We want to build a machine that drips liquid PVC or silicone in 18 colours into flat moulds, for the small shops that make rubber labels, key rings and mats. They do it by hand now, colour by colour, and the edges bleed. One operator should load two moulds side by side, each up to 300 x 350 mm and 5 to 20 mm thick, 20 kg together, and press start. Every colour must reach a field in the middle at least 250 mm wide and 350 mm deep. Travel is 750 mm sideways, 400 mm front to back and 80 mm up and down, at 800, 500 and 250 mm/s. Leave 3 kg in hand on the head for extra tooling. Each colour needs half a litre on board and its own pressure, set and read from the front. Customers use standard luer tips (ISO 80369-7).

The shops are small. Parked, it has to stand within 1.3 x 1.3 m and 1.75 m high, with nothing sweeping wider than 1.7 m in use. Keep it under 400 kg, and it must roll into place. They have 220 V single phase, 1.8 kW at most, and air at 4 to 6 bar. Colour drips everywhere in these places, so keep it off the guides and the electrics. If someone hits stop or the power fails, the head must not drop and no colour may run.

We expect to sell about 120 a year. We're a sheet-metal and machining shop: we make no dies or moulds, and motors, air gear and electronics are bought in.

## Design

## What has to move, and how far

Eighteen needles spread sideways eat into the travel they share. The common field is 750 mm less the distance from first to last needle, so 250 mm leaves 500 mm for 17 gaps. The table carries 20 kg. The head carries its valves plus 3 kg.

| Choice | Alternative at the brief's limits | Result |
|---|---|---|
| Fixed bridge, table moves front to back, valves move sideways | Moving bridge, fixed table | Beam (25 kg) and loaded carriage (28 kg) move: 53 kg against 39 kg for table and moulds. Every colour tube also flexes in two directions |
| | Table moves both ways | It sweeps 730 + 750 = 1480 mm between the columns, too wide for a 1.3 m stand |
| One row of 18 valves | Two rows of nine | Fittings and tube bends set the rows 57 mm apart: 400 − 57 = 343 mm common depth, under 350 |
| 27 mm pitch | 30 mm pitch | 750 − 17 x 30 = 240 mm, under 250 |
| 20 mm lead sideways | 10 mm lead | 800 mm/s needs 4800 rpm; the motor gives 3500 |

At 27 mm the common field is 750 − 459 = 291 mm. The brackets are 25 mm wide, so the pitch has little left to give.

## Three axes from one kit

Each axis has a 400 W servo (1.27 N m, 3.8 peak), a disc coupling, a ball screw and two profile rails. One milled block holds the motor pilot and an angular contact pair, which keeps them in line. The far ends of the two long screws float in a ball bearing. Thrust is torque x 2π x 0.9 / lead.

The hardest case is stopping from full speed between limit sensor and buffer. Masses are estimates; the second figure is screw and rotor inertia felt at the nut.

| Axis | Lead, speed | Mass | Stopping room | Needs | Rated / peak |
|---|---|---|---|---|---|
| X | 20 mm, 2400 rpm | 28 + 15 kg | 15 mm | 43 x 21.3 = 920 N | 355 / 1050 N |
| Y | 10 mm, 3000 rpm | 39 + 28 kg | 7 mm | 67 x 17.9 = 1200 N | 710 / 2100 N |
| Z | 5 mm, 3000 rpm | 12 + 83 kg | 1 mm | 95 x 31 + 118 = 3100 N | 1400 / 4200 N |

X has the thinnest margin in force and Z in time: at peak thrust Z stops in 0.7 mm, which leaves about 1 ms for sensor and controller. Polyurethane buffers back up the sensors on all three axes. The couplings take 6 N m. Z can run back under its 118 N weight, so its motor has a 1.3 N m spring-applied brake.

The valves hang 300 mm in front of the X rails. Head and carriage give about 52 N m, which is 480 N per rail over 108 mm, or some 240 N per block against 17.8 kN. The 160 x 160 x 5 beam sags under 0.002 mm with 28 kg at mid-span. Its size comes from the 132 mm rail plate on its front and from the cables and bolt heads inside.

## Keeping colour off the guides

The Y rails lie 108 mm apart under the closed middle of the deck. Two 12 mm webs carry the table through 16 mm slots at ±95 mm. The guide parts end 76 mm from the middle and the slots begin at 87, so a drip misses them and lands in a gutter, or on the saddle when that is below. A folded cover shields the X axis in front and the chain tray shields most of it above; the carriage reaches round the cover.

## A valve that shuts by itself

A 3 mm stainless needle closes on a coned acetal seat. A 10 mm air cylinder lifts it 3 mm: 59 mm² at 4 bar is 24 N, against a spring of 15 N when open. The spring gives 12 N when shut; colour at 6 bar pushes the stem out with at most 7.07 mm² x 0.6 = 4.2 N.

Each valve sits in a milled seat on the bar, held by one screw in a slot that levels its tip by ±2 mm. At the bottom of Z the tips are 12 mm above the table and 4 mm above its 8 mm fences.

## Pieces for a shop without dies

| Pieces | Material | Process and what it asks |
|---|---|---|
| Cabinet frame, columns, beam | S235 tube | Sawn, drilled, welded; mating pads faced after welding |
| Bed, rail plate | S235, 15 mm | Laser-cut; rail and drive grooves milled in one set-up |
| Deck, panels, header, hood, covers | DC01, mostly 1.5 to 2 mm | Laser-cut, folded; inside radius one thickness |
| Pedestal, pot rack | S235, 3 mm | Laser-cut, folded |
| Mounts, housings, risers, saddles, table | 6061-T6 | Milled; bearing and nut seats bored |
| Valve bar | C45, nickel-plated | Sawn; 18 seats cut in one set-up |
| Valve bodies, needles, glands | 303 | Turned |
| Valve seats | Acetal | Turned, cone last in the same chucking |
| Gutters, electrical plate | DX51D | Laser-cut, folded |
| Control strip, name plate | 304 | Laser-cut |
| Packing plates | 6061-T6, 3 mm | Laser-cut |

Screws, rails, bearings, motors, drives, cylinders, solenoids, regulators, gauges, pots, luer adapters and drag chains are bought.

## Eighteen colours, two chains, one stop button

The pots stand in two staggered rows behind the bridge. Regulators sit 54 mm apart on the header, each above its gauge. Two drag chains carry nine colour tubes each; from the hood the tubes hang in loops that take up the Z stroke. The motor and sensor cables of X and Z climb inside the columns.

Stop opens a safety relay. It drops the solenoids, the Z brake and an air dump valve at once, and signals the controller, which stops the axes. After a set delay it drops the drive enables and two contactors in series. The solenoids take their air ahead of the dump valve, so the needles keep their closing pressure while the pots vent. Regulators can be turned to 7 bar, so a 6.5 bar safety valve protects the 7 bar pots.

## Building it and getting back in

Frame, electrical plate and Y axis come first, then columns and beam on dowels, clamped by eight M10 x 220 bolts. X, carriage and Z follow. The bed is then tapped square to the beam and pinned. Deck, table, bench-built valves, chains, header and cables finish it.

A valve comes off with one mounting screw and its tubes. The rear panel opens the cabinet. The X cover slides out to the left and needs over a metre of free space there.

## Check against the brief

| Target | Verdict |
|---|---|
| Drips PVC or silicone | Not shown: the flow through 4 mm tube and a 0.8 mm tip at 4 bar must be worked out from the viscosity of the customers' colours |
| All colours over 250 x 350 mm | Met: 291 mm wide, from the table's front edge to the back fence. The middle fence crosses this field, so a mould that needs all of it means unscrewing that fence |
| Two moulds 300 x 350 mm | Met: bays at least 332 x 385 mm. Only 134 mm of each bay sees all 18 colours |
| 5 to 20 mm thick | Met: the tips stop 12 mm above the table, which would leave them 7 mm above a 5 mm mould. Two 3 mm packing plates in the drawer lift it level with the fences, 4 mm below the tips. With the plates, two steel moulds under 8 mm weigh 15 kg at most |
| Travel and speeds | Met by calculation: 3000 rpm at most against the motor's 3500, and the X screw, taken as 17 mm at its root, whirls only near 4300. Stopping distances of X and Z to be tested; if 1 ms is too short, the controller must slow Z ahead of its sensors |
| 20 kg on the table, 3 kg on the head | Met by calculation: even all 383 N of table and moulds on one Y block is far under its 17.8 kN, and 3 kg at the bar's outer hole bends it 0.05 mm. Each free end of the bar has two M6 holes for extra tooling |
| Half a litre, own pressure | Met: 0.59 l, regulator and gauge each |
| Luer tips | Met at the cone: bought adapters to ISO 80369-7. Their retaining nut passes hubs up to 6.3 mm thick, so the customers' tips must be checked against it |
| 1.3 x 1.3 x 1.75 m parked | Met without the guard and with the carriage near the middle: 1185 x 1150 x 1550 mm; to be shown with the guard folded. At the left end of its travel the bar makes it 770 + 618 = 1388 mm wide, so the carriage needs a parking catch, which isn't in the model yet |
| 1.7 m sweep | Met without the guard and with the cabinet door shut: the 790 mm bar sweeps 1540 mm. The 846 mm door swings out further for service |
| Under 400 kg, rolls | Specified at 361 kg, the sum of its pieces without cables, tubes and the guard it still needs; to be weighed with them. On a bad floor three castors carry it all: at 150 kg each they carry 450 kg, where 120 kg ones would carry only 360. Move it empty |
| 220 V, 1.8 kW | 1200 W of motors and 200 W at 24 V leave 400 W for losses; to be measured |
| Air 4 to 6 bar | Met by calculation, 24 N against the spring's 15; lift at 4 bar to be tested |
| Drips | To be tested: gutters catch what falls through the deck slots and need emptying, but colour that runs in above the saddle lands on it, and the X axis is open from below. If colour reaches the rails, the saddle needs lips beside the slots and the X axis a cover underneath |
| Stop or power loss | To be tested: brake and valve springs act without power or air. On stop the safety relay cuts the solenoids' 24 V itself, as an open needle would otherwise run until the controller dropped its solenoid. Contactors and enables drop only after a delay, to be set by test, in which the drives stop the axes and hold the head until its brake grips. A power failure gives no such delay: the head may sink slightly before the brake grips, which must be measured, and carriage and table may coast. In both cases colour below the seats can still drip. Whether the drop left in a tip may fall is a question for the buyer |
| 120 a year, no dies or moulds | No dies or moulds: met, as the pieces above are cut, folded, milled, turned or welded. The number isn't shown: it takes 120 x 18 = 2160 valves a year, and the shop's hours for these and the rest must be worked out |

The weak spot is guarding, and that need is missed. The bar swings 295 mm past each side of the cabinet, and bar and table are open to hands. The machine needs a risk assessment before sale, and a guard round bar and table that stays locked until both stand still. The guard has 80 mm beyond the bar on each side, must fold to 1.3 m for parking and must weigh well under 39 kg, as cables and tubes come on top of the 361. Its frame, its fold, the door for the moulds and a lock tied to the safety relay have still to be worked out. The model doesn't have this guard, and that holds up its release. The hanging tubes need a life test, and seats and seals a soak in the customers' PVC and silicone.

design.py (build123d, millimetres) builds the pieces and their assembly, and ends with product, the parts list, where each made piece names the folder of its shop programs. Its other words: bodies: what moves as one, the first standing still; joins: how the copies of a body hold; joints: a tree, each at 0 in the pose drawn; stops: copies that meet at the end of a range; loops: pins that close a linkage; couples: gears, screws, belts and cables; springs: their two ends; cables: drawn only; order: each copy with the way it comes from, and how far; show: about six seconds of the product at work; carries: the load of its use; yearly: how many are made in a year; spec: the ratings, loads, sizes and flows of such a product; drives: what moves each axis; tools: tool points with their payload; tolerances: datums, sizes and fits that matter, by piece. Part 1 of 5:

FILE: design.py
"""18-colour automatic glue dispensing machine: a fixed bridge, a moving mould table and 18 needle valves."""
import cmath
import math
from contextlib import contextmanager
from types import SimpleNamespace as Sizes

from build123d import *


COLOURS = 18
THIN, SHEET, THICK, PLATE = 1.5, 2, 3, 15  # covers, decks, load-bearing sheet, machined plates
PITCH = {3: 0.5, 4: 0.7, 5: 0.8, 6: 1, 8: 1.25, 10: 1.5, 16: 2}  # ISO coarse threads
CLEAR = {3: 3.4, 4: 4.5, 5: 5.5, 6: 6.6, 8: 9, 10: 11}  # ISO 273 medium
LOOSE = {4: 5.5, 5: 7, 6: 8.5, 10: 12}  # holes over welded and folded pieces
COUNTERBORE = {4: 7.5, 5: 9.5, 6: 11, 8: 14}
CLINCH = {3: 4.2, 4: 5.4, 5: 6.4, 6: 8.7}  # holes for self-clinching nuts
RIVET, RIVET_HEAD = {4: 6.1, 5: 7.1, 6: 9.1}, 0.5  # holes for rivet nuts; depth of their countersink
PIN_HOLE, PIN_L, PIN_DEEP = 5.05, 20, 12  # ISO 8752 spring pin 5: its H12 hole, its length, its depth in a riser, web or arm
SUB = Mode.SUBTRACT
MIDDLE = [(0, 0)]
UP, DOWN, FRONT, BACK, LEFT, RIGHT = (0, 0, 1), (0, 0, -1), (0, -1, 0), (0, 1, 0), (-1, 0, 0), (1, 0, 0)


def row(count, pitch, middle=0):
    return [middle + (k - (count - 1) / 2) * pitch for k in range(count)]


def both(*values):
    return [side * v for v in values for side in (-1, 1)]


def grid(xs, ys):
    return [(x, y) for x in xs for y in ys]


def shifted(points, dx=0, dy=0):
    return [(x + dx, y + dy) for x, y in points]


def facing(way, x, y, z):
    """A place whose +z looks that way; on a wall its +y is up."""
    return Plane((x, y, z), (1, 0, 0) if way[2] else Vector(UP).cross(Vector(way)), way).location


def spread(place, points, z=0):
    return [place * Pos(x, y, z) for x, y in points]


# ---------------------------------------------------------------- cabinet sizes
CABINET_W, CABINET_D = 950, 920
TUBE, TUBE_WALL, TUBE_R, VENT = 50, 3, 4, 4.2
LEG_X, LEG_YS = (CABINET_W - TUBE) / 2, (TUBE / 2, CABINET_D - TUBE / 2)
INNER_W, INNER_D = CABINET_W - 2 * TUBE, CABINET_D - 2 * TUBE
DECK_Z, LEG_Z, PAD_T = 770, 120, 12
FRAME_TOP = DECK_Z - SHEET
LOW_RAIL_Z = 155
MID_RAIL_Z, TOP_RAIL_Z = 625, FRAME_TOP - PAD_T - TUBE / 2
FLOOR_Z = LOW_RAIL_Z + TUBE / 2
BED_RAIL_YS, BED_BOLT_X, SHIM_T, POST_X = (250, 675), 132, 1, 185
SLEEVE_D, SLEEVE_WALL = 18, 3
FOOT_D, FOOT_H, FOOT_THREAD = 82, 150, 16
CASTOR_X, CASTOR_Y, CASTOR_PAD = 340, 75, 124  # each wheel swivels clear of its raised foot
CASTOR_HOLES = grid(both(40), both(30))  # castor plate 100 x 85
CASTOR_D, CASTOR_H, CASTOR_TRAIL = 80, 108, 36
PANEL_H, PANEL_INSET = MID_RAIL_Z - LOW_RAIL_Z - TUBE, 4
FLOOR_LAP = 20
FRONT_W, FRONT_D, OPENING_TOP = INNER_W - 4, 18, 535
DOOR_H, DOOR_Z, DRAWER_H, DRAWER_Z = 262, 314, 85, 490.5
HINGE_X, HINGE_ZS, HINGE_L, HINGE_PIN, HINGE_HOLE = 424, row(2, 194, DOOR_Z), 40, 4, 13
LOCK_X, LOCK_Z, LOCK_PEG, LOCK_PLAY = -360, 280, 45, 0.8
PULL_W, PULL_H, PULL_RIM = 120, 44, 5
RUNNER_Y, RUNNER_L, RUNNER_T, RUNNER_TRAVEL = 55, 300, 10, 210
CARRIER_HOLES, TRAY_HOLES, CARRIER_W = (37, 165, 261), (35, 150, 265), 25  # ball slide 35 x 300
TRAY_W, TRAY_D, TRAY_H = INNER_W - 2 * RUNNER_T, 380, 66
CONSOLE_Y, CONSOLE_RUN, CONSOLE_SLOPE, CONSOLE_Z = -130, 80, 35, 642
CONSOLE_DROP = CONSOLE_RUN * math.tan(math.radians(CONSOLE_SLOPE))
DECK_BACK, DECK_LIP = CABINET_D + 2 * SHEET, 25
DECK_SLOT_W, DECK_SLOT_L, DECK_SLOT_Y = 16, 660, 475
BEARER_H, RIB_X, RIB_T, RIB_H, RIB_L = 25, 60, 5, 15, INNER_D - 10  # under the deck
GUTTER_W, GUTTER_L, GUTTER_LIP, GUTTER_SCREWS = 32, DECK_SLOT_L + 20, 15, row(2, 560)  # under the slots
STRIP_W, STRIP_H = 940, 90
STRIP_SCREWS = grid(both(135, 458), both(37))
GREEN_BUTTONS, RED_BUTTON, RED_LAMP = grid(both(380), [0]), [(298, 0)], [(-246, 0)]
KEYS = grid(row(8, 38.5), [-16]) + [(-318, -2)]
STRIP_WINDOWS = {-310: 220, 0: 340, 310: 220}  # middle: length
PENDANT_Y, PENDANT_L, PENDANT_LEAD = 85, 240, (200, 562)
HOOK_Z, HOOK_REACH, HOOK_LIP = 712, 38, 14
SKIRT_SCREW_YS = (*row(2, 30, PENDANT_Y), 480, 840)
LAMP_X, LAMP_Y, NECK_D, LAMP_PORT_D = 447, 300, 19, 14
NECK_PATH = [(0, 20), (-10, 130), (-27, 231), (-51, 329), (-91, 377), (-151, 390), (-219, 369), (-286, 321), (-342, 268)]
LAMP_TILT = 40
REAR_Z = (LOW_RAIL_Z - TUBE / 2, DECK_Z - DECK_LIP - 1)
REAR_SCREW_ZS, REAR_PULLS, REAR_VENT_AT = (210, 430, 690), grid(both(250), [540]), (-320, 300)
FAN_AT, MAINS_SWITCH_AT, MAINS_GLAND_AT = (790, 380), (800, 400), (800, 240)  # the fan in the right side, the others in the left
FAN_HOLES = grid(both(52.5), both(52.5))  # 120 mm fan

# ---------------------------------------------------------------- electrical plate sizes
GEAR_Y, GEAR_W, GEAR_TOP, GEAR_FOOT = BED_RAIL_YS[1] + TUBE / 2, 770, MID_RAIL_Z + 20, 52
GEAR_SCREW_XS = row(3, 350)
DRIVES_AT, DRIVE_HOLES = grid((-330, -260, -190), [490]), grid([0], both(86))
CONTROLLER_AT, CONTROLLER_HOLES = (10, 490), grid(both(106), both(45))
BOARD_AT, BOARD_HOLES = (270, 490), grid(both(65), both(30))
BOARD_W, BOARD_H, BOARD_T, BOARD_R, BOARD_HOLE, STANDOFF_L = 140, 70, 1.6, 2, 3.2, 10
BOARD_PLUGS = {"supply": (-48, -22), "control": (10, -24), "left": (34, 24), "right": (-14, 24)}
SUPPLY_AT, SUPPLY_HOLES = (260, 290), grid(both(75), both(25))
MAINS_FILTER_AT, MAINS_FILTER_HOLES = (30, 290), grid([0], both(45))
DIN_AT, DIN_HOLES, DIN_L = (-200, 290), grid(both(140), [0]), 300
DIN_XS = {"Breaker": [-86], "Contactor": [-130, -178], "Safety relay": [-215], "Brake relay": [-238], "Terminal block": [-280]}
EARTHS_AT, LUG_L, LUG_OUT = grid((-30, -12, 75, 100, 125), [220]), 16, 3.2  # mains, frame, rear panel, deck, beam
FLOOR_EARTH_AT, REAR_EARTH_AT, DECK_EARTH_AT, BEAM_EARTH_AT = (-12, 840), (60, 240), (250, -70), (478, 780)
DIN_H, DIN_T = 7.5, 1  # EN 60715 top hat, 35 wide

# ---------------------------------------------------------------- bridge sizes
COLUMN_X, COLUMN_Y, COLUMN_W, COLUMN_D, COLUMN_WALL, COLUMN_R = 434.5, 780, 75, 250, 4, 6
COLUMN_BOLTS, COLUMN_DOWEL, BRIDGE_WASHER_T = grid(both(20), both(55)), [(22, 0)], 4
COLUMN_DOWEL_TIGHT, COLUMN_DOWEL_SLIP, COLUMN_DOWEL_L = 7.98, 8.03, 20
BEAM_PAD_W, BEAM_PAD_D = 90, 140
COLUMN_PAD_T, DECK_LEDGE = 13, (-50, -COLUMN_W / 2 - 1)  # the milled pads stand 1 above the frame, but for a ledge under the deck
COLUMN_Z = FRAME_TOP - PAD_T + COLUMN_PAD_T
DUCT_X, DUCT_W, DUCT_L = -21.5, 20, 70  # cable slot in the column's foot
DUCT_TOP_X, DUCT_D, KEY_HOLE = -12, 40, 20  # cable hole at its head; the bolts' holes in the beam's top
BEAM_Z, BEAM, BEAM_WALL, BEAM_R = 1048, 160, 5, 8
BEAM_FRONT, BEAM_BACK = COLUMN_Y - BEAM / 2, COLUMN_Y + BEAM / 2
BEAM_BOTTOM, BEAM_TOP = BEAM_Z - BEAM / 2, BEAM_Z + BEAM / 2
COLUMN_TOP = BEAM_BOTTOM - PAD_T
COLUMN_H = COLUMN_TOP - COLUMN_Z - 2 * PAD_T
NOTCH_X, NOTCH_Y = COLUMN_X - COLUMN_W / 2 - 2, COLUMN_Y - COLUMN_D / 2 - 2  # the deck passes round the columns
COVER_X, COVER_Y, COVER_H, COVER_LIP, COVER_END = (-565, 505), 590, 150, 13, 105
END_T, END_FRONT, COVER_SCREWS, NOSE_SCREW_Y = 6, 605, grid([640], both(55)), 598
HAND_HOLE, MOTOR_NOTCH_H, MOTOR_NOTCH_Y = 80, 68, 690
END_LUG_L, END_LUG_H, END_LUG_SCREWS = 100, 24, both(38)
END_LUG_ZS = both((BEAM - END_LUG_H) / 2 - BEAM_WALL)
BEAM_X = (COVER_X[0] + THIN + END_T, COVER_X[1] - END_T)
BEAM_PORT_XS, MOTOR_PORT, AIR_PORT, PORT_D, AIR_PORT_D = (-110, 45, 250), (-540, 52), (722, -3), 25, 14
CHAIN_TRAY_Y, CHAIN_TRAY_TOP = 626, BEAM_TOP + SHEET
PEDESTAL_W, PEDESTAL_Y = 972, (725, 855)
PEDESTAL_SCREWS, PEDESTAL_WINDOW, WINDOW_H, WINDOW_Z = grid(both(472), (752, 812)), (-170, 105), 36, 34
HEADER_W, HEADER_Y, HEADER_Z, HEADER_H, HEADER_BROW = 987, 520, 1275, 275, 22
HEADER_D, HEADER_LIP = 330, 25
HEADER_SCREWS, HEADER_PORT_XS = grid(both(472), (780, 836)), (-40, 250)
BACK_SCREWS = grid(row(3, 450), (15, HEADER_H - 15))
NAME_W, NAME_H, NAME_END, NAME_Z, NAME_SCREWS = 900, 75, 4, 3, grid(both(390), [13])
KNOB_PITCH, KNOB_Z, KNOB_ARC, GAUGE_DROP = 54, 226, 1420, 98
KNOBS = [(x, KNOB_Z - KNOB_ARC + math.sqrt(KNOB_ARC**2 - x**2)) for x in row(COLOURS, KNOB_PITCH)]
GAUGES = shifted(KNOBS, dy=-GAUGE_DROP)
KNOB_THREAD, GAUGE_THREAD, GAUGE_D, DIAL_D = 33, 41, 48, 39
DISTRIBUTOR_Y, DISTRIBUTOR_L, DISTRIBUTOR_SCREW_X, OUTLET_PITCH = 705, 400, 185, 18
RACK_W, RACK_D, RACK_Z, RACK_H, RACK_SCREWS = 950, 160, 985, 172, grid(both(130, 390), [1105])
POT_D, POT_H, POT_PORT_Y, POT_FITTING_H, POT_TUBE_Z, POT_TUBE_HOLE = 70, 185, 16, 30, 70, 9
POTS = [(x, 115 if k % 2 else 50) for k, x in enumerate(row(COLOURS, 50))]
FILTER_AT, FILTER_THREAD, FILTER_SCREWS, FILTER_BRACKET_T = (547, 608, 1095), 42, grid((628, 666), [18]), 4

# ---------------------------------------------------------------- axis sizes
# Each axis has its own frame: x along the screw from its fixed shoulder, z up from the rail seats.
SCREW_H, SADDLE_H, SEAT = 32, 66, 2  # screw axis, saddle underside, depth of the seat grooves
DRIVE_W, DRIVE_PLAY, RAIL_PITCH = 60, 0.06, 60
MOUNT_H, MOUNT_FLOOR, MOUNT_WALL, MOUNT_SHOULDER, MOUNT_NIP = 62, 14, 12, 5, 0.3
MOUNT_SCREWS, TAIL_SCREW_Y = grid((-33, -61), both(23)), 23
MOTOR_PILOT, MOTOR_SHAFT, MOTOR_SHAFT_L, MOTOR_L, BRAKE_MOTOR_L = 50, 14, 30, 91, 119  # 60 mm servo flange; the Z motor lifts out under the header
MOTOR_HOLES = grid(*2 * [both(70 / 2 * math.cos(math.radians(45)))])
COUPLING_D, COUPLING_L, SHAFT_GAP, COUPLING_SCREWS = 32, 32, 3, grid([11], both(10))
CAP_W, CAP_T, CAP_HOLES = 44, 5, grid(both(15.5), both(15.5))
HOUSING_L, HOUSING_Z, HOUSING_SCREWS, FLANGE_T = 40, (8, SADDLE_H - THIN), grid((10, 30), both(20)), 10
TAIL_T, TAIL_H, TAIL_AT = 16, 52, 7
BUFFER_D, BUFFER_H, BUFFER_STUD, BUFFER_Z, RISER_NOSE = 20, 15, 12, 48, 9  # the risers reach beyond their blocks and strike the buffers
STOP_W, STOP_T, STOP_H, STOP_FOOT_L, STOP_FOOT_H, RAIL_RELIEF = 20, 16, 60, 18, 10, 6
SENSOR_L, SENSOR_W, SENSOR_SPOT = 28, 12, 10  # it senses the nut housing at a spot off its middle
SENSOR_Y = (SENSOR_W - DRIVE_W) / 2  # against the flank of the groove; every axis has one at each end
HG20 = Sizes(size=20, high=17.5, waist=14.6, screw=5, hole=6, head=9.5, sink=8.5, top=30, gap=4.6, wide=44, long=77.5, steel=50.5, holes=grid(both(18), both(16)), deep=6, seat=6.5,
             nipple=6, port=24)
HG15 = Sizes(size=15, high=15, waist=11, screw=4, hole=4.5, head=7.5, sink=5.3, top=28, gap=4.3, wide=34, long=61.4, steel=39.4, holes=grid(both(13), both(13)), deep=5, seat=7.5,
             nipple=4, port=22)
SCREW20 = Sizes(d=20, nut=39, flange=62, flats=46, circle=50, angles=(-30, 30), journal=15, journal_l=40, lock_l=12, end=12, end_l=20, pair=32, pair_l=18, tail=15, tail_l=13, tail_ring=32, tail_b=9, groove=14.3,
                clip=Sizes(lug=3.6, back=2.2, hole=1.7, wide=3.4, gap=3.3, grams=0.718))
SCREW16 = Sizes(d=16, nut=28, flange=48, flats=40, circle=38, angles=(-45, 0, 45), journal=12, journal_l=36, lock_l=14, end=10, end_l=15, pair=28, pair_l=16, tail=10, tail_l=11, tail_ring=26, tail_b=8, groove=9.6,
                clip=Sizes(lug=3.3, back=1.8, hole=1.5, wide=3, gap=2.4, grams=0.427))
CARRIAGE_X = -33
# Beyond each end of its travel an axis trips a sensor after "trip" and meets its buffers after "overrun".
X = Sizes(name="X", frame=Plane((-377, BEAM_FRONT - PLATE + SEAT, BEAM_Z), (1, 0, 0), (0, -1, 0)), way=(1, 0, 0), range=(-375 - CARRIAGE_X, 375 - CARRIAGE_X),
          screw=SCREW20, lead=20, thread=860, nut_l=47, nut=389, tail=True, rail=HG20, gauge=54, blocks=82, guide=331, saddle=344,
          trip=1, overrun=16, port_ends=(-1, 1), leans=(-1, -1), motor="Servo motor", on="frame", moves="carriage")
Y = Sizes(name="Y", frame=Plane((0, 680, MID_RAIL_Z + TUBE / 2 + SHIM_T + PLATE - SEAT), (0, -1, 0), (0, 0, 1)), way=(0, 1, 0), range=(-20, 380),
          screw=SCREW16, lead=10, thread=500, nut_l=57, nut=420, tail=True, rail=HG20, gauge=54, blocks=120, guide=405, saddle=405,
          trip=1, overrun=8, port_ends=(-1, -1), leans=(-1, 1), motor="Servo motor", on="frame", moves="table")
Z = Sizes(name="Z", frame=Plane((CARRIAGE_X, 573, 1040), (0, 0, -1), (0, -1, 0)), way=(0, 0, 1), range=(-42, 38),
          screw=SCREW16, lead=5, thread=160, nut_l=50, nut=70, tail=False, rail=HG15, gauge=80, blocks=68, guide=5, saddle=5,
          trip=0.5, overrun=1.5, port_ends=(1, 1), leans=(-1, 1), motor="Brake motor", on="carriage", moves="head")


def swept(axis, middle, reach):
    """How far along its axis something gets that rides at middle and reaches so far each way."""
    low, high = sorted(round(axis.frame.x_dir.dot(Vector(axis.way))) * end for end in axis.range)
    return middle + low - reach, middle + high + reach


for axis in (X, Y, Z):
    axis.riser_l = axis.blocks + round(axis.rail.long) + 2 * RISER_NOSE
    axis.stops = swept(axis, axis.guide, axis.riser_l / 2 + axis.overrun + BUFFER_H)
    axis.rail_l, axis.rail_mid = round(axis.stops[1] - axis.stops[0]) - 2 * (STOP_FOOT_L + 1), sum(axis.stops) / 2
    axis.sensors = swept(axis, axis.nut + HOUSING_L / 2, HOUSING_L / 2 + axis.trip - SENSOR_SPOT)
BED_L, BED_W = (-125, 575), 300
RAIL_PLATE_L, RAIL_PLATE_W = (X.stops[0] - STOP_T, X.stops[1] + STOP_T), 132
X_SADDLE_L, X_SADDLE_W, EAR_W, EAR_H = 170, 192, 18, 20
EAR_SCREWS, EAR_DOWELS = grid(both(55), both(87)), [(-39, -87), (39, 87)]
DOWEL_TIGHT, DOWEL_SLIP = 5.98, 6.03
Y_SADDLE_L, Y_SADDLE_W = 200, 240
SLIDE_L, SLIDE_W = (-58, 107), 210

# ---------------------------------------------------------------- table sizes
TABLE_W, TABLE_D, TABLE_Y, TABLE_Z, TABLE_R = 730, 400, 210, 810, 15
WEB_X, WEB_T, WEB_L, WEB_Y = 95, 12, 180, Y.frame.origin.Y - Y.saddle
WEB_H = TABLE_Z - 2 * PLATE - SADDLE_H - Y.frame.origin.Z
WEB_SCREWS = row(4, 50)
WEB_PINS = row(2, 100)
FENCE_H, FENCE_W, FENCE_L, FENCE_SCREWS = 8, 22, 320, row(3, 125)  # Z ends with the tips 4 above the fences; a thinner mould lies on a packing plate
FENCES = [(-TABLE_W / 2 + FENCE_W / 2, -10), (0, -10)]
BACK_FENCE_W, BACK_FENCE_L, BACK_FENCE_SCREWS = 15, 600, row(3, 270)
BACK_FENCE_Y = (TABLE_D - BACK_FENCE_W) / 2
PACKING_W, PACKING_D = 300, 350  # as large as the largest mould

# ---------------------------------------------------------------- carriage sizes
HOOD_W, HOOD_WAIST, HOOD_Y, HOOD_D, HOOD_BEVEL = 292, 236, 470, 116, 20
HOOD_Z, HOOD_STEP, HOOD_TOP = 1024, 1163, 1270
HOOD_SCREW_ZS, HOOD_TOP_SCREW_Z = (1045, 1140), 1185
HOOD_GLAND, HOOD_ELBOW = (497, 1180), (497, 1235)
CONDUIT_D, CONDUIT_BORE, CONDUIT_RIB, CONDUIT_TILT, GLAND_L, GLAND_SOCKET = 21, 17, 7, 32, 30, 18
CONDUIT_SWEEP, CONDUIT_STRAIGHT, CONDUIT_HOOK = (155, 70), 52, (22, 135)  # radius and angle of its two bends
CARRIAGE_Z, CARRIAGE_STEP, CARRIAGE_R = (880, 1236), 1174, 10
CARRIAGE_MID_Y = Z.frame.origin.Y - SEAT + PLATE / 2
MANIFOLD_X, MANIFOLD_Z, MANIFOLD_L, MANIFOLD_H, MANIFOLD_T, MANIFOLD_SCREW_X = 88, 1211, 108, 50, 20, 49.5
SOLENOID_XS, SOLENOID_PORTS = row(COLOURS // 2, 10), (-11, -20)
CHAIN_Y, CHAIN_W, CHAIN_H, CHAIN_PITCH, CHAIN_WALL, CHAIN_PIN = 665, 50, 22, 36, 2.5, 8
CHAIN_BEND, CHAIN_TOW = 5, 126  # hinges in the half turn; last hinge from the carriage's middle
CHAINS = [Sizes(name="left", side=-1, start=-231, lying=7, hinges=20), Sizes(name="right", side=1, start=201, lying=6, hinges=19)]
CHAIN_SCREW_YS, CHAIN_SEAT = row(2, 24, CHAIN_Y), 2
CHAIN_ANCHORS = grid([chain.start + chain.side * CHAIN_PITCH / 2 for chain in CHAINS], CHAIN_SCREW_YS)
TOW_W, TOW_T, TOW_SCREW_XS = 240, 4, both(50, 100)

# ---------------------------------------------------------------- valve sizes
# A valve's frame: on its axis, level with the middle of the bar.
BAR_L, BAR_H, BAR_T, BAR_Y, BAR_Z = 790, 25, 10, 412, 967.5
ARM_X, ARM_W, ARM_L, ARM_SCREWS, ARM_PINS, BAR_SINK = 81, 40, 75, both(13.5), both(7), 7.5
ARM_DROP, ARM_POST = 25, 18  # the arms run below the bar, so that the tubes pass between them and the hood with Z at the top
LOOP_SAG, LOOP_W = 55, 24  # the tubes' loops under the hood's edge
VALVE_PITCH, VALVE_OUT, NEEDLE_LIFT = 27, 25, 3
VALVE_XS, VALVE_Y = row(COLOURS, VALVE_PITCH, CARRIAGE_X), BAR_Y - VALVE_OUT
BRACKET_W, BRACKET_FRONT, BRACKET_SPINE, BRACKET_TOP = 25, -10, 11, 25.5
BRACKET_WINDOW, BRACKET_BOTTOM = (-37.5, 20), -57.5
BAR_SEAT_W, BAR_SEAT, MOUNT_X, LEVELLING = 25.05, 1, 9, 2  # a bracket slides so far up or down in its seat, to level its tip on a gauge plate
BRACKET_BACK = VALVE_OUT - BAR_T / 2 + BAR_SEAT
CLAMP_X, CLAMP_Z, CLAMP_SLIT, CLAMP_THREAD = 9.7, -47.5, 2, 7.5
BODY_TOP, BODY_HEAD_L, SHANK_D, COLLAR_D, NOSE_D, BODY_L = -14.5, 21, 14, 15.6, 12, 58
LUER_L, LUER_TAPER, LUER_GRIP, HUB_D, HUB_RIM, HUB_RIM_T = 7.5, 0.06, 5.6, 6, 7.8, 1.5  # ISO 80369-7 cone and hub
LUER_D = 4 - 0.75 * LUER_TAPER  # the standard gauges the cone 0.75 from its end
ADAPTER_STUD, ADAPTER_HEAD, ADAPTER_NECK = 6.5, 2.5, 5.5  # the adapter bottoms on the seat, clear of the nose
GLAND_DEPTH, GLAND_BORE, RING_BORE, RING_L = 8, 7, 6.35, 2.5  # O-ring 3 x 2, squeezed 16%
WASHER_BORE, WASHER_T = 6.2, 0.5
CHAMBER_D, CHAMBER_L, NOSE_THREAD = 5.5, 48, 7.5
SEAT_D, SEAT_L, SEAT_CONE, OUTLET_D = 6.94, 4, 2.8, 1.6
INLET_Z, INLET_FLAT = -15, 6
NEEDLE_D, NEEDLE_L, NEEDLE_POINT, NEEDLE_TIP, NEEDLE_THREAD, NEEDLE_GRIP = 3, 66, 60, 0.6, 8.5, 4.5
NEEDLE_SLOPE = 2 * math.tan(math.radians(NEEDLE_POINT / 2))
SEAT_Z = BODY_TOP - CHAMBER_L
NEEDLE_Z = SEAT_Z - (SEAT_CONE - NEEDLE_TIP) / NEEDLE_SLOPE
LUER_Z = SEAT_Z - SEAT_L - ADAPTER_STUD - ADAPTER_HEAD - ADAPTER_NECK - LUER_L
CYLINDER_L, CYLINDER_PORT, CYLINDER_NOSE, CYLINDER_HOLE = 55, 6, 10, 8.2
ROD_END = NEEDLE_Z + NEEDLE_L - NEEDLE_GRIP - BRACKET_TOP
SPRING_D, SPRING_WIRE, SPRING_COILS, SPRING_FREE = 7.6, 0.8, 10, 29  # 12 N on the seat, 15 N lifted
SPRING_L = -CYLINDER_NOSE - ROD_END
TIP_L = 15


# ---------------------------------------------------------------- features
def span(size):
    """A size about the middle, or a pair from - to."""
    return sorted(size) if isinstance(size, tuple) else (-size / 2, size / 2)


def raise_sketch(sketch, plane, z, mode):
    low, high = span(z)
    extrude(plane.offset(low) * sketch, amount=high - low, dir=plane.z_dir, mode=mode)


def block(x, y, z, mode=Mode.ADD):
    sides = [span(size) for size in (x, y, z)]
    with Locations(tuple(low for low, _ in sides)):
        Box(*(high - low for low, high in sides), align=Align.MIN, mode=mode)


def pad(width, height, z, r=0, at=MIDDLE, plane=Plane.XY, mode=Mode.ADD):
    with BuildSketch() as outline:
        with Locations(*at):
            if r:
                RectangleRounded(width, height, r)
            else:
                Rectangle(width, height)
    raise_sketch(outline.sketch, plane, z, mode)


def prism(points, z, plane=Plane.XY, mode=Mode.ADD):
    with BuildSketch() as outline:
        Polygon(*points, align=None)
    raise_sketch(outline.sketch, plane, z, mode)


def hexagon(flats, z, plane=Plane.XY, sides=6):
    with BuildSketch() as outline:
        RegularPolygon(flats / 2, sides, major_radius=False)
    raise_sketch(outline.sketch, plane, z, Mode.ADD)


def boss(d, z, at=MIDDLE, plane=Plane.XY, mode=Mode.ADD):
    low, high = span(z)
    with Locations(*[plane.location * Pos(x, y, (low + high) / 2) for x, y in at]):
        Cylinder(d / 2, high - low, mode=mode)


def holes(d, z, at=MIDDLE, plane=Plane.XY):
    boss(d, z, at, plane, SUB)


def tapped(thread, depth, at, face):
    """Blind threads down from a face; the tap drill goes three pitches further."""
    holes(thread, (-depth, 0), at, face)
    holes(round(thread - PITCH[thread], 1), (-depth - 3 * PITCH[thread], 0), at, face)


def counterbored(thread, sink, z, at, plane=Plane.XY):
    top = span(z)[1]
    holes(CLEAR[thread], z, at, plane)
    holes(COUNTERBORE[thread], (top - sink, top), at, plane)


def rivet_holes(thread, places, wall=TUBE_WALL):
    with Locations(*places):
        CounterSinkHole(RIVET[thread] / 2, RIVET[thread] / 2 + RIVET_HEAD, wall + 1, 90)


def turned(profile, mode=Mode.ADD):
    """A profile of (diameter, z) revolved about Z."""
    with BuildSketch(Plane.XZ) as section:
        Polygon(*[(d / 2, z) for d, z in profile], align=None)
    revolve(section.sketch, Axis.Z, mode=mode)


def ring_of(count, radius):
    return [(radius * math.cos(k * math.tau / count), radius * math.sin(k * math.tau / count)) for k in range(count)]


def folded(path, t, width, plane):
    """Sheet that lies left of a path, with an inside radius of one thickness at each bend."""
    outer = [Vector(p) for p in path]
    ways = [(b - a).normalized() for a, b in zip(outer, outer[1:])]
    lefts = [Vector(-way.Y, way.X) for way in ways]
    inner = [p + (a + b) * t / (1 + a.dot(b)) for p, a, b in zip(outer, lefts[:1] + lefts, lefts + lefts[-1:])]
    with BuildSketch() as section:
        Polygon(*outer, *inner[::-1], align=None)
        for k in range(1, len(path) - 1):
            radii = (2 * t, t) if ways[k - 1].cross(ways[k]).Z > 0 else (t, 2 * t)
            for corner, radius in zip((outer[k], inner[k]), radii):
                fillet(section.vertices().sort_by_distance(corner)[0], radius)
    raise_sketch(section.sketch, plane, width, Mode.ADD)


def lipped_face(x, height, lip):
    """A face on y = 0 with its upper and lower edges folded back."""
    folded([(lip, height / 2), (0, height / 2), (0, -height / 2), (lip, -height / 2)], THIN, x, Plane.YZ)


def pan(width, height, lip):
    left, right = span(width)
    folded([(left, lip), (left, 0), (right, 0), (right, lip)], THIN, height - 4 * THIN, Plane.XY)
    lipped_face(width - 4 * THIN, height, lip)


def box_tube(length, plane, width=TUBE, height=TUBE, wall=TUBE_WALL, r=TUBE_R):
    pad(width, height, length, r, plane=plane)
    pad(width - 2 * wall, height - 2 * wall, length, r - wall, plane=plane, mode=SUB)


# ---------------------------------------------------------------- cabinet frame
def make_leg():
    with BuildPart() as leg:
        box_tube((0, FRAME_TOP - LEG_Z), Plane.XY)
    return leg.part


def make_hinge_leg():
    with BuildPart() as leg:
        add(make_leg())
        rivet_holes(4, [facing(FRONT, HINGE_X + HINGE_HOLE - LEG_X, -TUBE / 2, z + dz - LEG_Z) for z in HINGE_ZS for dz in both(HINGE_HOLE)])
    return leg.part


def make_rear_leg():
    with BuildPart() as leg:
        add(make_leg())
        rivet_holes(5, [facing(BACK, 0, TUBE / 2, z - LEG_Z) for z in REAR_SCREW_ZS])
    return leg.part


def make_cross_rail():
    with BuildPart() as rail:
        box_tube(INNER_W, Plane.YZ)
        holes(VENT, (-TUBE, 0))
    return rail.part


def make_bed_rail():
    with BuildPart() as rail:
        box_tube(INNER_W, Plane.YZ)
        holes(LOOSE[10], TUBE, grid(both(BED_BOLT_X), [0]))
        holes(SLEEVE_D + 0.25, (-TUBE, 0), grid(both(BED_BOLT_X), [0]))
        holes(PIN_HOLE, (0, TUBE), [(WEB_X, 0)])  # drilled through the bed once that lies square to the beam; programmed with the other holes
        rivet_holes(5, [facing(BACK, x, TUBE / 2, 0) for x in GEAR_SCREW_XS])
    return rail.part


def make_crush_sleeve():
    """It takes a bed bolt's pull across the hollow rail."""
    with BuildPart() as tube:
        boss(SLEEVE_D, (-TUBE, 0))
        holes(SLEEVE_D - 2 * SLEEVE_WALL, (-TUBE, 0))
    return tube.part


def make_deck_post():
    with BuildPart() as post:
        box_tube((0, FRAME_TOP - MID_RAIL_Z - TUBE / 2), Plane.XY, height=CARRIER_W)
    return post.part


def make_deck_bearer():
    """It carries the deck between the tops of two legs."""
    with BuildPart() as bearer:
        box_tube(INNER_W, Plane.YZ, height=BEARER_H)
        holes(VENT, (-BEARER_H, 0))
    return bearer.part


def make_side_rail():
    with BuildPart() as rail:
        box_tube(INNER_D, Plane.XZ)
        holes(VENT, (-TUBE, 0))
    return rail.part


def make_top_rail():
    """Drilled on both sides, so that one piece serves left and right."""
    with BuildPart() as rail:
        box_tube(INNER_D, Plane.XZ)
        rivet_holes(5, [facing((side, 0, 0), side * TUBE / 2, y - CABINET_D / 2, 0) for side, y in grid(both(1), SKIRT_SCREW_YS)])
        holes(LAMP_PORT_D, TUBE, [(0, LAMP_Y - CABINET_D / 2)])
    return rail.part


def make_runner_carrier():
    with BuildPart() as rail:
        box_tube(INNER_D, Plane.XZ, CARRIER_W)
        rivet_holes(4, [facing((side, 0, 0), side * CARRIER_W / 2, RUNNER_Y + y - CABINET_D / 2, 0) for side, y in grid(both(1), CARRIER_HOLES)])
    return rail.part


def make_foot_plate():
    with BuildPart() as plate:
        pad(TUBE, TUBE, (-PAD_T, 0), TUBE_R)
        holes(FOOT_THREAD, (-PAD_T, 0))
    return plate.part


def make_castor_pad():
    with BuildPart() as plate:
        pad(CASTOR_PAD, CASTOR_PAD, (0, PAD_T), 5)
        holes(8, (0, PAD_T), CASTOR_HOLES)
    return plate.part


def make_column_pad():
    with BuildPart() as plate:
        through = (0, COLUMN_PAD_T)
        pad(COLUMN_W + 8, 2 * (CABINET_D - TUBE - COLUMN_Y), through, 5, [(-5, 0)])
        block(DECK_LEDGE, COLUMN_D, (PAD_T, COLUMN_PAD_T), SUB)
        pad(DUCT_W, DUCT_L, through, 6, [(DUCT_X, 0)], mode=SUB)
        holes(10, through, COLUMN_BOLTS)
        holes(COLUMN_DOWEL_TIGHT, through, COLUMN_DOWEL)
    return plate.part


def side_sheet():
    """Gives the plane in which its holes have the cabinet's y and z."""
    pad(INNER_D, PANEL_H, THIN, plane=Plane.YZ)
    return Plane.YZ.shift_origin((0, -CABINET_D / 2, -FLOOR_Z - PANEL_H / 2))


def vent_slots(count, at, z, face):
    pad(5, 88, z, 2, shifted(grid(row(count, 9), [0]), *at), face, SUB)


def pull_windows(at, face):
    pad(PULL_W - 2 * PULL_RIM + 0.2, PULL_H - 2 * PULL_RIM + 0.2, (-THIN, 0), 1, at, face, SUB)


def make_side_panel():
    with BuildPart() as panel:
        face = side_sheet()
        holes(CLEAR[4], THIN, shifted(FAN_HOLES, *FAN_AT), face)
        vent_slots(11, FAN_AT, THIN, face)
    return panel.part


def make_pendant_panel():
    with BuildPart() as panel:
        face = side_sheet()
        holes(20.2, THIN, [PENDANT_LEAD, MAINS_GLAND_AT], face)  # M20 glands
        holes(22.3, THIN, [MAINS_SWITCH_AT], face)
    return panel.part


def make_floor_panel():
    with BuildPart() as panel:
        pad(INNER_W + 2 * FLOOR_LAP, INNER_D + 2 * FLOOR_LAP, (0, THIN))
        pad(TUBE + 12, TUBE + 12, (0, THIN), 5, grid(both(LEG_X), both((CABINET_D - TUBE) / 2)), mode=SUB)
        holes(CLINCH[5], (0, THIN), grid(GEAR_SCREW_XS, [GEAR_Y + GEAR_FOOT - 10 - CABINET_D / 2]))
        holes(CLINCH[4], (0, THIN), shifted([FLOOR_EARTH_AT], dy=-CABINET_D / 2))
    return panel.part


def make_apron():
    with BuildPart() as apron:
        top = MID_RAIL_Z - TUBE / 2 - OPENING_TOP
        folded([(FRONT_D, top), (0, top), (0, 0), (FRONT_D, 0)], THIN, INNER_W, Plane.YZ)
    return apron.part


def make_door_strike():
    with BuildPart() as strike:
        folded([(0, 25), (0, 0), (32, 0)], SHEET, 50, Plane.XY)
    return strike.part


def make_rear_panel():
    with BuildPart() as panel:
        block(CABINET_W - 2 * TUBE_R, (0, THIN), (0, FRAME_TOP - 1 - REAR_Z[0]))
        block(2 * NOTCH_X + 4, (0, THIN), (REAR_Z[1] - REAR_Z[0], FRAME_TOP), SUB)
        fillet(panel.edges().filter_by(Axis.Y), 3)
        face = Plane.XZ.shift_origin((0, 0, -REAR_Z[0]))
        holes(LOOSE[5], (-THIN, 0), grid(both(LEG_X), REAR_SCREW_ZS), face)
        holes(CLEAR[4], (-THIN, 0), [REAR_EARTH_AT], face)
        vent_slots(14, REAR_VENT_AT, (-THIN, 0), face)
        pull_windows(REAR_PULLS, face)
    return panel.part


def make_electrical_plate():
    with BuildPart() as plate:
        base = FLOOR_Z + THIN
        folded([(0, GEAR_TOP - base), (0, 0), (GEAR_FOOT, 0)], SHEET, GEAR_W, Plane.YZ)
        holes(LOOSE[5], (0, SHEET), grid(GEAR_SCREW_XS, [GEAR_FOOT - 10]))
        face, through = Plane.XZ.shift_origin((0, 0, -base)), (-SHEET, 0)
        holes(LOOSE[5], through, grid(GEAR_SCREW_XS, [MID_RAIL_Z]), face)
        holes(CLINCH[4], through, gear_screws() + shifted(DIN_HOLES, *DIN_AT) + EARTHS_AT, face)
        holes(CLEAR[4], through, shifted(SUPPLY_HOLES, *SUPPLY_AT), face)
        holes(4.2, through, shifted(BOARD_HOLES, *BOARD_AT), face)  # M3 clinch standoffs
    return plate.part


def gear_screws():
    """Where drives, controller and filter are screwed to the electrical plate."""
    units = [(DRIVE_HOLES, at) for at in DRIVES_AT] + [(CONTROLLER_HOLES, CONTROLLER_AT), (MAINS_FILTER_HOLES, MAINS_FILTER_AT)]
    return [point for pattern, at in units for point in shifted(pattern, *at)]


# ---------------------------------------------------------------- door, drawer, deck
def make_door():
    with BuildPart() as door:
        pan(FRONT_W, DOOR_H, FRONT_D)
        face = Plane.XZ.shift_origin((0, 0, -DOOR_Z))
        holes(CLINCH[4], (-THIN, 0), [(HINGE_X - HINGE_HOLE, z + dz) for z in HINGE_ZS for dz in both(HINGE_HOLE)], face)
        holes(19.2, (-THIN, 0), [(LOCK_X, LOCK_Z)], face)
        holes(8.3, (-THIN, 0), [(LOCK_X, LOCK_Z + LOCK_PEG)], face)
    return door.part


def make_drawer_front():
    with BuildPart() as front:
        pan(FRONT_W, DRAWER_H, FRONT_D)
        pull_windows(MIDDLE, Plane.XZ)
    return front.part


def make_drawer_tray():
    with BuildPart() as tray:
        half = TRAY_W / 2
        folded([(-half, TRAY_H), (-half, 0), (half, 0), (half, TRAY_H)], THIN, (2 * THIN - TRAY_D, 0), Plane.XZ)
        folded([(0, 0), (TRAY_D, 0), (TRAY_D, TRAY_H)], THIN, TRAY_W - 4 * THIN, Plane.YZ)
        holes(CLINCH[4], TRAY_W, [(RUNNER_Y + y - THIN, TRAY_H / 2) for y in TRAY_HOLES], Plane.YZ)
    return tray.part


DECK_PROFILE = [(DECK_BACK, 0), (CONSOLE_Y + CONSOLE_RUN, 0), (CONSOLE_Y, -CONSOLE_DROP), (CONSOLE_Y, CONSOLE_Z - DECK_Z)]
SLOPE = Plane(Pos(0, CONSOLE_Y + CONSOLE_RUN / 2, -CONSOLE_DROP / 2) * Rot(CONSOLE_SLOPE, 0, 0))


def make_deck():
    with BuildPart() as deck:
        folded([(DECK_BACK, -DECK_LIP), *DECK_PROFILE, (CONSOLE_Y + 25, CONSOLE_Z - DECK_Z)], SHEET, CABINET_W, Plane.YZ)
        through = (-SHEET, 0)
        pad(DECK_SLOT_W, DECK_SLOT_L, through, 4, grid(both(WEB_X), [DECK_SLOT_Y]), mode=SUB)
        pad(CABINET_W - 2 * NOTCH_X, 2 * (DECK_BACK - NOTCH_Y), (-DECK_LIP, 0), COLUMN_R, grid(both(CABINET_W / 2), [DECK_BACK]), mode=SUB)
        holes(12.2, through, [(LAMP_X, LAMP_Y)])
        for x, length in STRIP_WINDOWS.items():
            pad(length, 54, through, 4, [(x, 0)], SLOPE, SUB)
        holes(CLINCH[4], through, STRIP_SCREWS, SLOPE)
    return deck.part


def make_deck_rib():
    """Two of them stiffen the strip between the slots."""
    with BuildPart() as rib:
        block(RIB_T, RIB_L, (-RIB_H, 0))
    return rib.part


def make_console_floor():
    with BuildPart() as floor:
        block(CABINET_W, (CONSOLE_Y + 8, -2), (0, THIN))
        holes(CLEAR[4], (0, THIN), [DECK_EARTH_AT])
    return floor.part


def make_skirt():
    with BuildPart() as skirt:
        prism([*DECK_PROFILE, (DECK_BACK, CONSOLE_Z - DECK_Z)], SHEET, Plane.YZ)
        fillet(skirt.edges().filter_by(Axis.X), 2 * SHEET)
        holes(LOOSE[5], SHEET, grid(SKIRT_SCREW_YS, [TOP_RAIL_Z - DECK_Z]), Plane.YZ)
    return skirt.part


def make_control_strip():
    with BuildPart() as strip:
        pad(STRIP_W, STRIP_H, (0, THIN), 2)
        holes(CLEAR[4], (0, THIN), STRIP_SCREWS)
        holes(22.3, (0, THIN), GREEN_BUTTONS + RED_BUTTON + RED_LAMP)  # IEC 60947-5-1 cut-out
        holes(12.2, (0, THIN), KEYS)
    return strip.part


def make_pendant_hook():
    with BuildPart() as hook:
        folded([(-HOOK_REACH, HOOK_LIP), (-HOOK_REACH, -THICK), (0, -THICK), (0, 28)], THICK, 50, Plane.XZ)
        fillet(hook.edges().filter_by(Axis.X).filter_by_position(Axis.Z, HOOK_LIP - 1, 30), 3)
        holes(CLEAR[5], (-THICK, 0), [(y - PENDANT_Y, TOP_RAIL_Z - HOOK_Z) for y in SKIRT_SCREW_YS[:2]], Plane.YZ)
    return hook.part


# ---------------------------------------------------------------- bridge
def make_column():
    with BuildPart() as column:
        box_tube((0, COLUMN_H), Plane.XY, COLUMN_W, COLUMN_D, COLUMN_WALL, COLUMN_R)
    return column.part


def make_column_foot():
    """Its heel closes the deck's notch; turned over, it serves the other side."""
    with BuildPart() as plate:
        heel = DECK_BACK - COLUMN_Y - COLUMN_D / 2
        pad(COLUMN_W, COLUMN_D + heel, PAD_T, COLUMN_R, [(0, heel / 2)])
        pad(DUCT_W, DUCT_L, PAD_T, 6, [(DUCT_X, 0)], mode=SUB)
        holes(CLEAR[10], PAD_T, COLUMN_BOLTS)
        holes(COLUMN_DOWEL_SLIP, PAD_T, COLUMN_DOWEL)
    return plate.part


def column_head_holes(dowel):
    holes(DUCT_D, (0, PAD_T), [(DUCT_TOP_X, 0)])
    holes(CLEAR[10], (0, PAD_T), COLUMN_BOLTS)
    holes(dowel, (0, PAD_T), COLUMN_DOWEL)


def make_column_cap():
    with BuildPart() as plate:
        pad(COLUMN_W, COLUMN_D, (0, PAD_T), COLUMN_R)
        column_head_holes(COLUMN_DOWEL_TIGHT)
    return plate.part


def make_beam_pad():
    with BuildPart() as plate:
        pad(BEAM_PAD_W, BEAM_PAD_D, (0, PAD_T), COLUMN_R, [((COLUMN_W - BEAM_PAD_W) / 2, 0)])
        column_head_holes(COLUMN_DOWEL_SLIP)
    return plate.part


def make_beam():
    with BuildPart() as beam:
        box_tube(BEAM_X, Plane.YZ, BEAM, BEAM, BEAM_WALL, BEAM_R)
        near, far = (0, BEAM), (-BEAM, 0)
        for x in both(COLUMN_X):
            holes(LOOSE[10], far, shifted(COLUMN_BOLTS, x))
            holes(KEY_HOLE, near, shifted(COLUMN_BOLTS, x))
        holes(DUCT_D, far, grid(both(COLUMN_X + DUCT_TOP_X), [0]))
        holes(CLEAR[4], far, shifted([BEAM_EARTH_AT], dy=-COLUMN_Y))
        holes(PORT_D, near, grid(BEAM_PORT_XS, [0]))
        rivet_holes(6, spread(Pos(0, -COLUMN_Y, BEAM / 2), PEDESTAL_SCREWS), BEAM_WALL)
        holes(PORT_D, near, [MOTOR_PORT, (X.frame.origin.X + sum(X.sensors) / 2, 0)], Plane.XZ)
        rivet_holes(6, spread(facing(BACK, 0, BEAM / 2, -BEAM_Z), RACK_SCREWS), BEAM_WALL)
    return beam.part


def make_end_lug():
    with BuildPart() as lug:
        pad(END_LUG_L, END_LUG_H, PAD_T, 2, plane=Plane.YZ)
        holes(6, PAD_T, grid(END_LUG_SCREWS, [0]), Plane.YZ)
    return lug.part


def end_plate():
    """It is screwed on, so that the cutter runs out of the rail seats on the welded beam."""
    pad(BEAM_BACK - END_FRONT, BEAM, END_T, 2, [((BEAM_BACK + END_FRONT) / 2 - COLUMN_Y, 0)], Plane.YZ)
    holes(HAND_HOLE, END_T, plane=Plane.YZ)
    holes(CLEAR[6], END_T, grid(END_LUG_SCREWS, END_LUG_ZS), Plane.YZ)


def make_left_end_plate():
    """The X motor comes out through its notch."""
    with BuildPart() as plate:
        end_plate()
        pad(2 * (MOTOR_NOTCH_Y - END_FRONT), MOTOR_NOTCH_H, END_T, 4, [(END_FRONT - COLUMN_Y, 0)], Plane.YZ, SUB)
        holes(4, END_T, shifted(COVER_SCREWS, -COLUMN_Y), Plane.YZ)
    return plate.part


def make_right_end_plate():
    """The beam cover slides on to its nose."""
    with BuildPart() as plate:
        end_plate()
        nose = COVER_H - 2 * THIN
        pad(2 * (END_FRONT - COVER_Y - THIN - 0.5), nose, END_T, 2, [(END_FRONT - COLUMN_Y, 0)], Plane.YZ)
        for side in both(1):
            tapped(3, 6, MIDDLE, Plane(facing((0, 0, side), 0, NOSE_SCREW_Y - COLUMN_Y, side * nose / 2)))
        holes(5, END_T, shifted(FILTER_SCREWS, -COLUMN_Y), Plane.YZ)
        holes(AIR_PORT_D, END_T, shifted([AIR_PORT], -COLUMN_Y), Plane.YZ)
    return plate.part


def make_beam_cover():
    """Open at its right end, so that it slides out to the left through the carriage."""
    with BuildPart() as cover:
        left, right = COVER_X
        folded([(left, COVER_END), (left, 0), (right, 0)], THIN, COVER_H - 4 * THIN, Plane.XY)
        lipped_face((left + 2 * THIN, right), COVER_H, COVER_LIP)
        holes(LOOSE[4], COVER_X, shifted(COVER_SCREWS, -COVER_Y), Plane.YZ)
        holes(CLEAR[3], COVER_H, [(right - END_T / 2, NOSE_SCREW_Y - COVER_Y)])
    return cover.part


def make_chain_tray():
    with BuildPart() as tray:
        block((BEAM_X[0] - END_T, BEAM_X[1] + END_T), (CHAIN_TRAY_Y - COLUMN_Y, BEAM / 2), (0, SHEET))
        fillet(tray.edges().filter_by(Axis.Z), 2)
        holes(LOOSE[6], (0, SHEET), shifted(PEDESTAL_SCREWS, dy=-COLUMN_Y))
        holes(PORT_D, (0, SHEET), grid(BEAM_PORT_XS, [0]))
        holes(CLINCH[4], (0, SHEET), shifted(CHAIN_ANCHORS, dy=-COLUMN_Y))
    return tray.part


def make_filter_bracket():
    """Its origin is on the filter's axis, under the sheet."""
    with BuildPart() as bracket:
        x, y, z = FILTER_AT
        wall, t = COVER_X[1] - x, FILTER_BRACKET_T
        folded([(0, t), (wall, t), (wall, -42)], t, (-70, -8), Plane.XZ)
        pad(58, 99, (0, t), 8, [(0, 20.5)])
        holes(FILTER_THREAD + 0.5, (0, t))
        holes(CLEAR[5], (wall, wall + t), shifted(FILTER_SCREWS, -y, BEAM_Z - z), Plane.YZ)
    return bracket.part


# ---------------------------------------------------------------- header
def make_pedestal():
    with BuildPart() as pedestal:
        front, back = (y - COLUMN_Y for y in PEDESTAL_Y)
        high = HEADER_Z - CHAIN_TRAY_TOP
        folded([(back, high), (front, high), (front, 0), (back, 0)], THICK, PEDESTAL_W, Plane.YZ)
        floor, top = (0, THICK), (high - THICK, high)
        holes(LOOSE[6], floor, shifted(PEDESTAL_SCREWS, dy=-COLUMN_Y))
        holes(PORT_D, floor, grid(BEAM_PORT_XS, [0]))
        holes(CLINCH[6], top, shifted(HEADER_SCREWS, dy=-COLUMN_Y))
        holes(PORT_D + 5, top, grid(HEADER_PORT_XS, [0]))
        holes(14, top, shifted(PEDESTAL_SCREWS, dy=-COLUMN_Y))  # for the driver
        pad(PEDESTAL_WINDOW[1] - PEDESTAL_WINDOW[0], WINDOW_H, (-front - THICK, -front), 6, [(sum(PEDESTAL_WINDOW) / 2, WINDOW_Z)], Plane.XZ, SUB)
    return pedestal.part


def make_pedestal_end():
    with BuildPart() as end:
        pad(PEDESTAL_Y[1] - PEDESTAL_Y[0], HEADER_Z - CHAIN_TRAY_TOP, SHEET, 2 * THICK, plane=Plane.YZ)
    return end.part


def make_header_face():
    with BuildPart() as face:
        folded([(0, HEADER_H - 2 * THIN), (0, 0), (HEADER_D, 0), (HEADER_D, HEADER_LIP)], THIN, HEADER_W, Plane.YZ)
        holes(KNOB_THREAD + 0.5, (-THIN, 0), KNOBS, Plane.XZ)
        holes(GAUGE_THREAD + 0.5, (-THIN, 0), GAUGES, Plane.XZ)
        holes(CLINCH[3], (-THIN, 0), NAME_SCREWS, Plane.XZ)
        holes(LOOSE[6], (0, THIN), shifted(HEADER_SCREWS, dy=-HEADER_Y))
        holes(PORT_D + 5, (0, THIN), grid(HEADER_PORT_XS, [COLUMN_Y - HEADER_Y]))
        holes(CLINCH[6], (0, THIN), grid(both(DISTRIBUTOR_SCREW_X), [DISTRIBUTOR_Y - HEADER_Y]))
        holes(CLINCH[4], (-HEADER_D, THIN - HEADER_D), BACK_SCREWS[::2], Plane.XZ)
    return face.part

def make_name_plate():
    """Its arch follows the gauges."""
    with BuildPart() as plate:
        with BuildSketch():
            with BuildLine():
                left, right = both(NAME_W / 2)
                rim = Polyline((left, NAME_Z + NAME_END), (left, NAME_Z), (right, NAME_Z), (right, NAME_Z + NAME_END))
                ThreePointArc(rim @ 1, (0, NAME_Z + NAME_H), rim @ 0)
            make_face()
        extrude(amount=THIN)
        fillet(plate.edges().filter_by(Axis.Z), 1)
        holes(CLEAR[3], (0, THIN), NAME_SCREWS)
    return plate.part


def make_header_roof():
    with BuildPart() as roof:
        folded([(HEADER_D, -HEADER_LIP), (HEADER_D, 0), (-THIN, 0), (-THIN, -HEADER_BROW)], THIN, HEADER_W, Plane.YZ)
        holes(CLINCH[4], (-HEADER_D, THIN - HEADER_D), shifted(BACK_SCREWS[1::2], dy=-HEADER_H), Plane.XZ)
    return roof.part


def make_header_end():
    with BuildPart() as end:
        pad(HEADER_D, HEADER_H, THIN, 2 * THIN, plane=Plane.YZ)
    return end.part


def make_header_back():
    with BuildPart() as back:
        pad(HEADER_W, HEADER_H - 4 * THIN, (-THIN, 0), 3, [(0, HEADER_H / 2)], Plane.XZ)
        holes(LOOSE[4], (-THIN, 0), BACK_SCREWS, Plane.XZ)
        holes(POT_TUBE_HOLE, (-THIN, 0), [(x, POT_TUBE_Z) for x, _ in POTS], Plane.XZ)  # the pots' air tubes
    return back.part


def make_pot_rack():
    with BuildPart() as rack:
        folded([(RACK_D, RACK_H), (0, RACK_H), (0, 0), (RACK_D, 0)], THICK, RACK_W, Plane.YZ)
        fillet(rack.edges().filter_by(Axis.Z).group_by(Axis.Y)[-1], 15)
        holes(POT_D + 1, (RACK_H - THICK, RACK_H), POTS)
        holes(LOOSE[6], (-THICK, 0), shifted(RACK_SCREWS, dy=-RACK_Z), Plane.XZ)
    return rack.part


# ---------------------------------------------------------------- pieces that the three axes share
def rail_screws(axis):
    return row((axis.rail_l - 14) // RAIL_PITCH + 1, RAIL_PITCH)


def stop_points(axis, inward=0):
    """The faces of the four end stops, which lie against the inner flanks of the rail grooves."""
    return grid((axis.stops[0] + inward, axis.stops[1] - inward), both(axis.gauge + (STOP_W - axis.rail.size) / 2))


def block_screws(axis, gauge):
    return [point for at in grid(row(2, axis.blocks), gauge) for point in shifted(axis.rail.holes, *at)]


def flange_screws(screw):
    return [(r * math.cos(math.radians(angle)), r * math.sin(math.radians(angle))) for r, angle in grid(both(screw.circle / 2), screw.angles)]


def motor_face(screw):
    return -(screw.journal_l + screw.end_l + SHAFT_GAP + MOTOR_SHAFT_L)


def across_screw(x, way=1):
    """The plane square to an axis' screw at x."""
    return Plane((x, 0, SCREW_H), (0, way, 0), (way, 0, 0))


def seat_grooves(axis):
    half = axis.rail.size / 2
    return [DRIVE_W + DRIVE_PLAY] + [(side * (axis.gauge - half), side * (axis.gauge + half + RAIL_RELIEF)) for side in both(1)]


def coupling_well(screw):
    return motor_face(screw) + MOUNT_WALL, -screw.pair_l - MOUNT_SHOULDER


def axis_seats(axis, length):
    """Grooves that set rails and drive in line, and the tapped holes in them."""
    through, rail = (SEAT - PLATE, SEAT), axis.rail
    for groove in seat_grooves(axis):
        block(length, groove, (0, SEAT), SUB)
    holes(rail.screw, through, shifted(grid(rail_screws(axis), both(axis.gauge)), axis.rail_mid))
    holes(8, through, stop_points(axis, STOP_FOOT_L / 2))
    holes(6, through, MOUNT_SCREWS)
    holes(3, through, grid(axis.sensors, [SENSOR_Y]))
    if axis.tail:
        holes(5, through, grid([axis.thread + TAIL_AT], both(TAIL_SCREW_Y)))
        holes(22, through, [(sum(axis.sensors) / 2, 0)])  # the sensors' leads


def saddle_holes(axis):
    guide = axis.guide - axis.saddle
    counterbored(axis.rail.screw, axis.rail.seat, (0, PLATE), shifted(block_screws(axis, both(axis.gauge)), guide))
    holes(PIN_HOLE, (0, PLATE), grid(row(2, axis.blocks, guide), both(axis.gauge)))
    counterbored(6, 6.5, (0, PLATE), shifted(HOUSING_SCREWS, axis.nut - axis.saddle))


def motor_mount(screw):
    """Bearing seat and motor pilot in one block; the bearings stand proud of its face, so that the cap nips them."""
    with BuildPart() as mount:
        back, shoulder = motor_face(screw), -screw.pair_l - MOUNT_SHOULDER
        block((back, -MOUNT_NIP), DRIVE_W, (0, MOUNT_H))
        block(coupling_well(screw), DRIVE_W, (MOUNT_FLOOR, MOUNT_H), SUB)
        holes(screw.pair, (-screw.pair_l, 0), plane=across_screw(0))
        holes(screw.pair - 4, (shoulder, 0), plane=across_screw(0))
        holes(MOTOR_PILOT, (0, 4), plane=across_screw(back))
        holes(COUPLING_D + 4, (0, MOUNT_WALL), plane=across_screw(back))
        holes(5, (0, MOUNT_WALL), MOTOR_HOLES[1::2], across_screw(back))
        tapped(5, MOUNT_WALL, MOTOR_HOLES[::2], across_screw(back, -1))
        tapped(4, 9, CAP_HOLES, across_screw(-MOUNT_NIP))
        holes(CLEAR[6], (0, MOUNT_FLOOR), MOUNT_SCREWS)
    return mount.part


def bearing_cap(screw):
    with BuildPart() as cap:
        pad(CAP_W, CAP_W, (0, CAP_T), 5)
        holes(screw.pair - 4, (0, CAP_T))
        holes(CLEAR[4], (0, CAP_T), CAP_HOLES)
    return cap.part


def bearing_spacer(screw):
    with BuildPart() as spacer:
        length = (0, screw.journal_l - screw.lock_l - screw.pair_l + 1)
        boss(screw.journal + 5, length)
        holes(screw.journal + 0.25, length)
    return spacer.part


def nut_housing(screw):
    """The nut's ground body centres in its H7 bore."""
    with BuildPart() as housing:
        block((0, HOUSING_L), DRIVE_W, HOUSING_Z)
        holes(screw.nut, (0, HOUSING_L), plane=across_screw(0))
        tapped(5, 12, flange_screws(screw), across_screw(0, -1))
        tapped(6, 11.5, HOUSING_SCREWS, Plane.XY.offset(HOUSING_Z[1]))
    return housing.part


def make_nut_shim():
    """It is ground from thicker sheet to the gap under the saddle, measured with the nut next to the fixed bearings."""
    with BuildPart() as shim:
        pad(HOUSING_L, DRIVE_W, (0, THIN), 2, [(HOUSING_L / 2, 0)])
        holes(CLEAR[6], (0, THIN), HOUSING_SCREWS)
    return shim.part


def make_end_stop():
    """The buffer's seat is on x = 0, and the foot points toward the rail."""
    with BuildPart() as stop:
        block((-STOP_T, 0), STOP_W, (0, STOP_H))
        block((0, STOP_FOOT_L), STOP_W, (0, STOP_FOOT_H))
        holes(CLEAR[8], (0, STOP_FOOT_H), [(STOP_FOOT_L / 2, 0)])
        holes(6, (-STOP_T, 0), [(0, BUFFER_Z)], Plane.YZ)
    return stop.part


def tail_support(screw):
    with BuildPart() as support:
        block(TAIL_T, DRIVE_W, (0, TAIL_H))
        holes(screw.tail_ring, TAIL_T, plane=across_screw(0))
        counterbored(5, 10, (0, TAIL_H), grid([0], both(TAIL_SCREW_Y)))
    return support.part


def riser(axis):
    with BuildPart() as bar:
        high = (0, SADDLE_H - axis.rail.top)
        block(axis.riser_l, axis.rail.wide, high)
        holes(CLEAR[axis.rail.screw], high, block_screws(axis, [0]))
        holes(PIN_HOLE, (high[1] - PIN_DEEP, high[1]), grid(row(2, axis.blocks), [0]))
    return bar.part


def make_motor_mount_20():
    return motor_mount(SCREW20)


def make_motor_mount_16():
    return motor_mount(SCREW16)


def make_bearing_cap_20():
    return bearing_cap(SCREW20)


def make_bearing_cap_16():
    return bearing_cap(SCREW16)


def make_bearing_spacer_20():
    return bearing_spacer(SCREW20)


def make_bearing_spacer_16():
    return bearing_spacer(SCREW16)


def make_nut_housing_20():
    return nut_housing(SCREW20)


def make_nut_housing_16():
    return nut_housing(SCREW16)
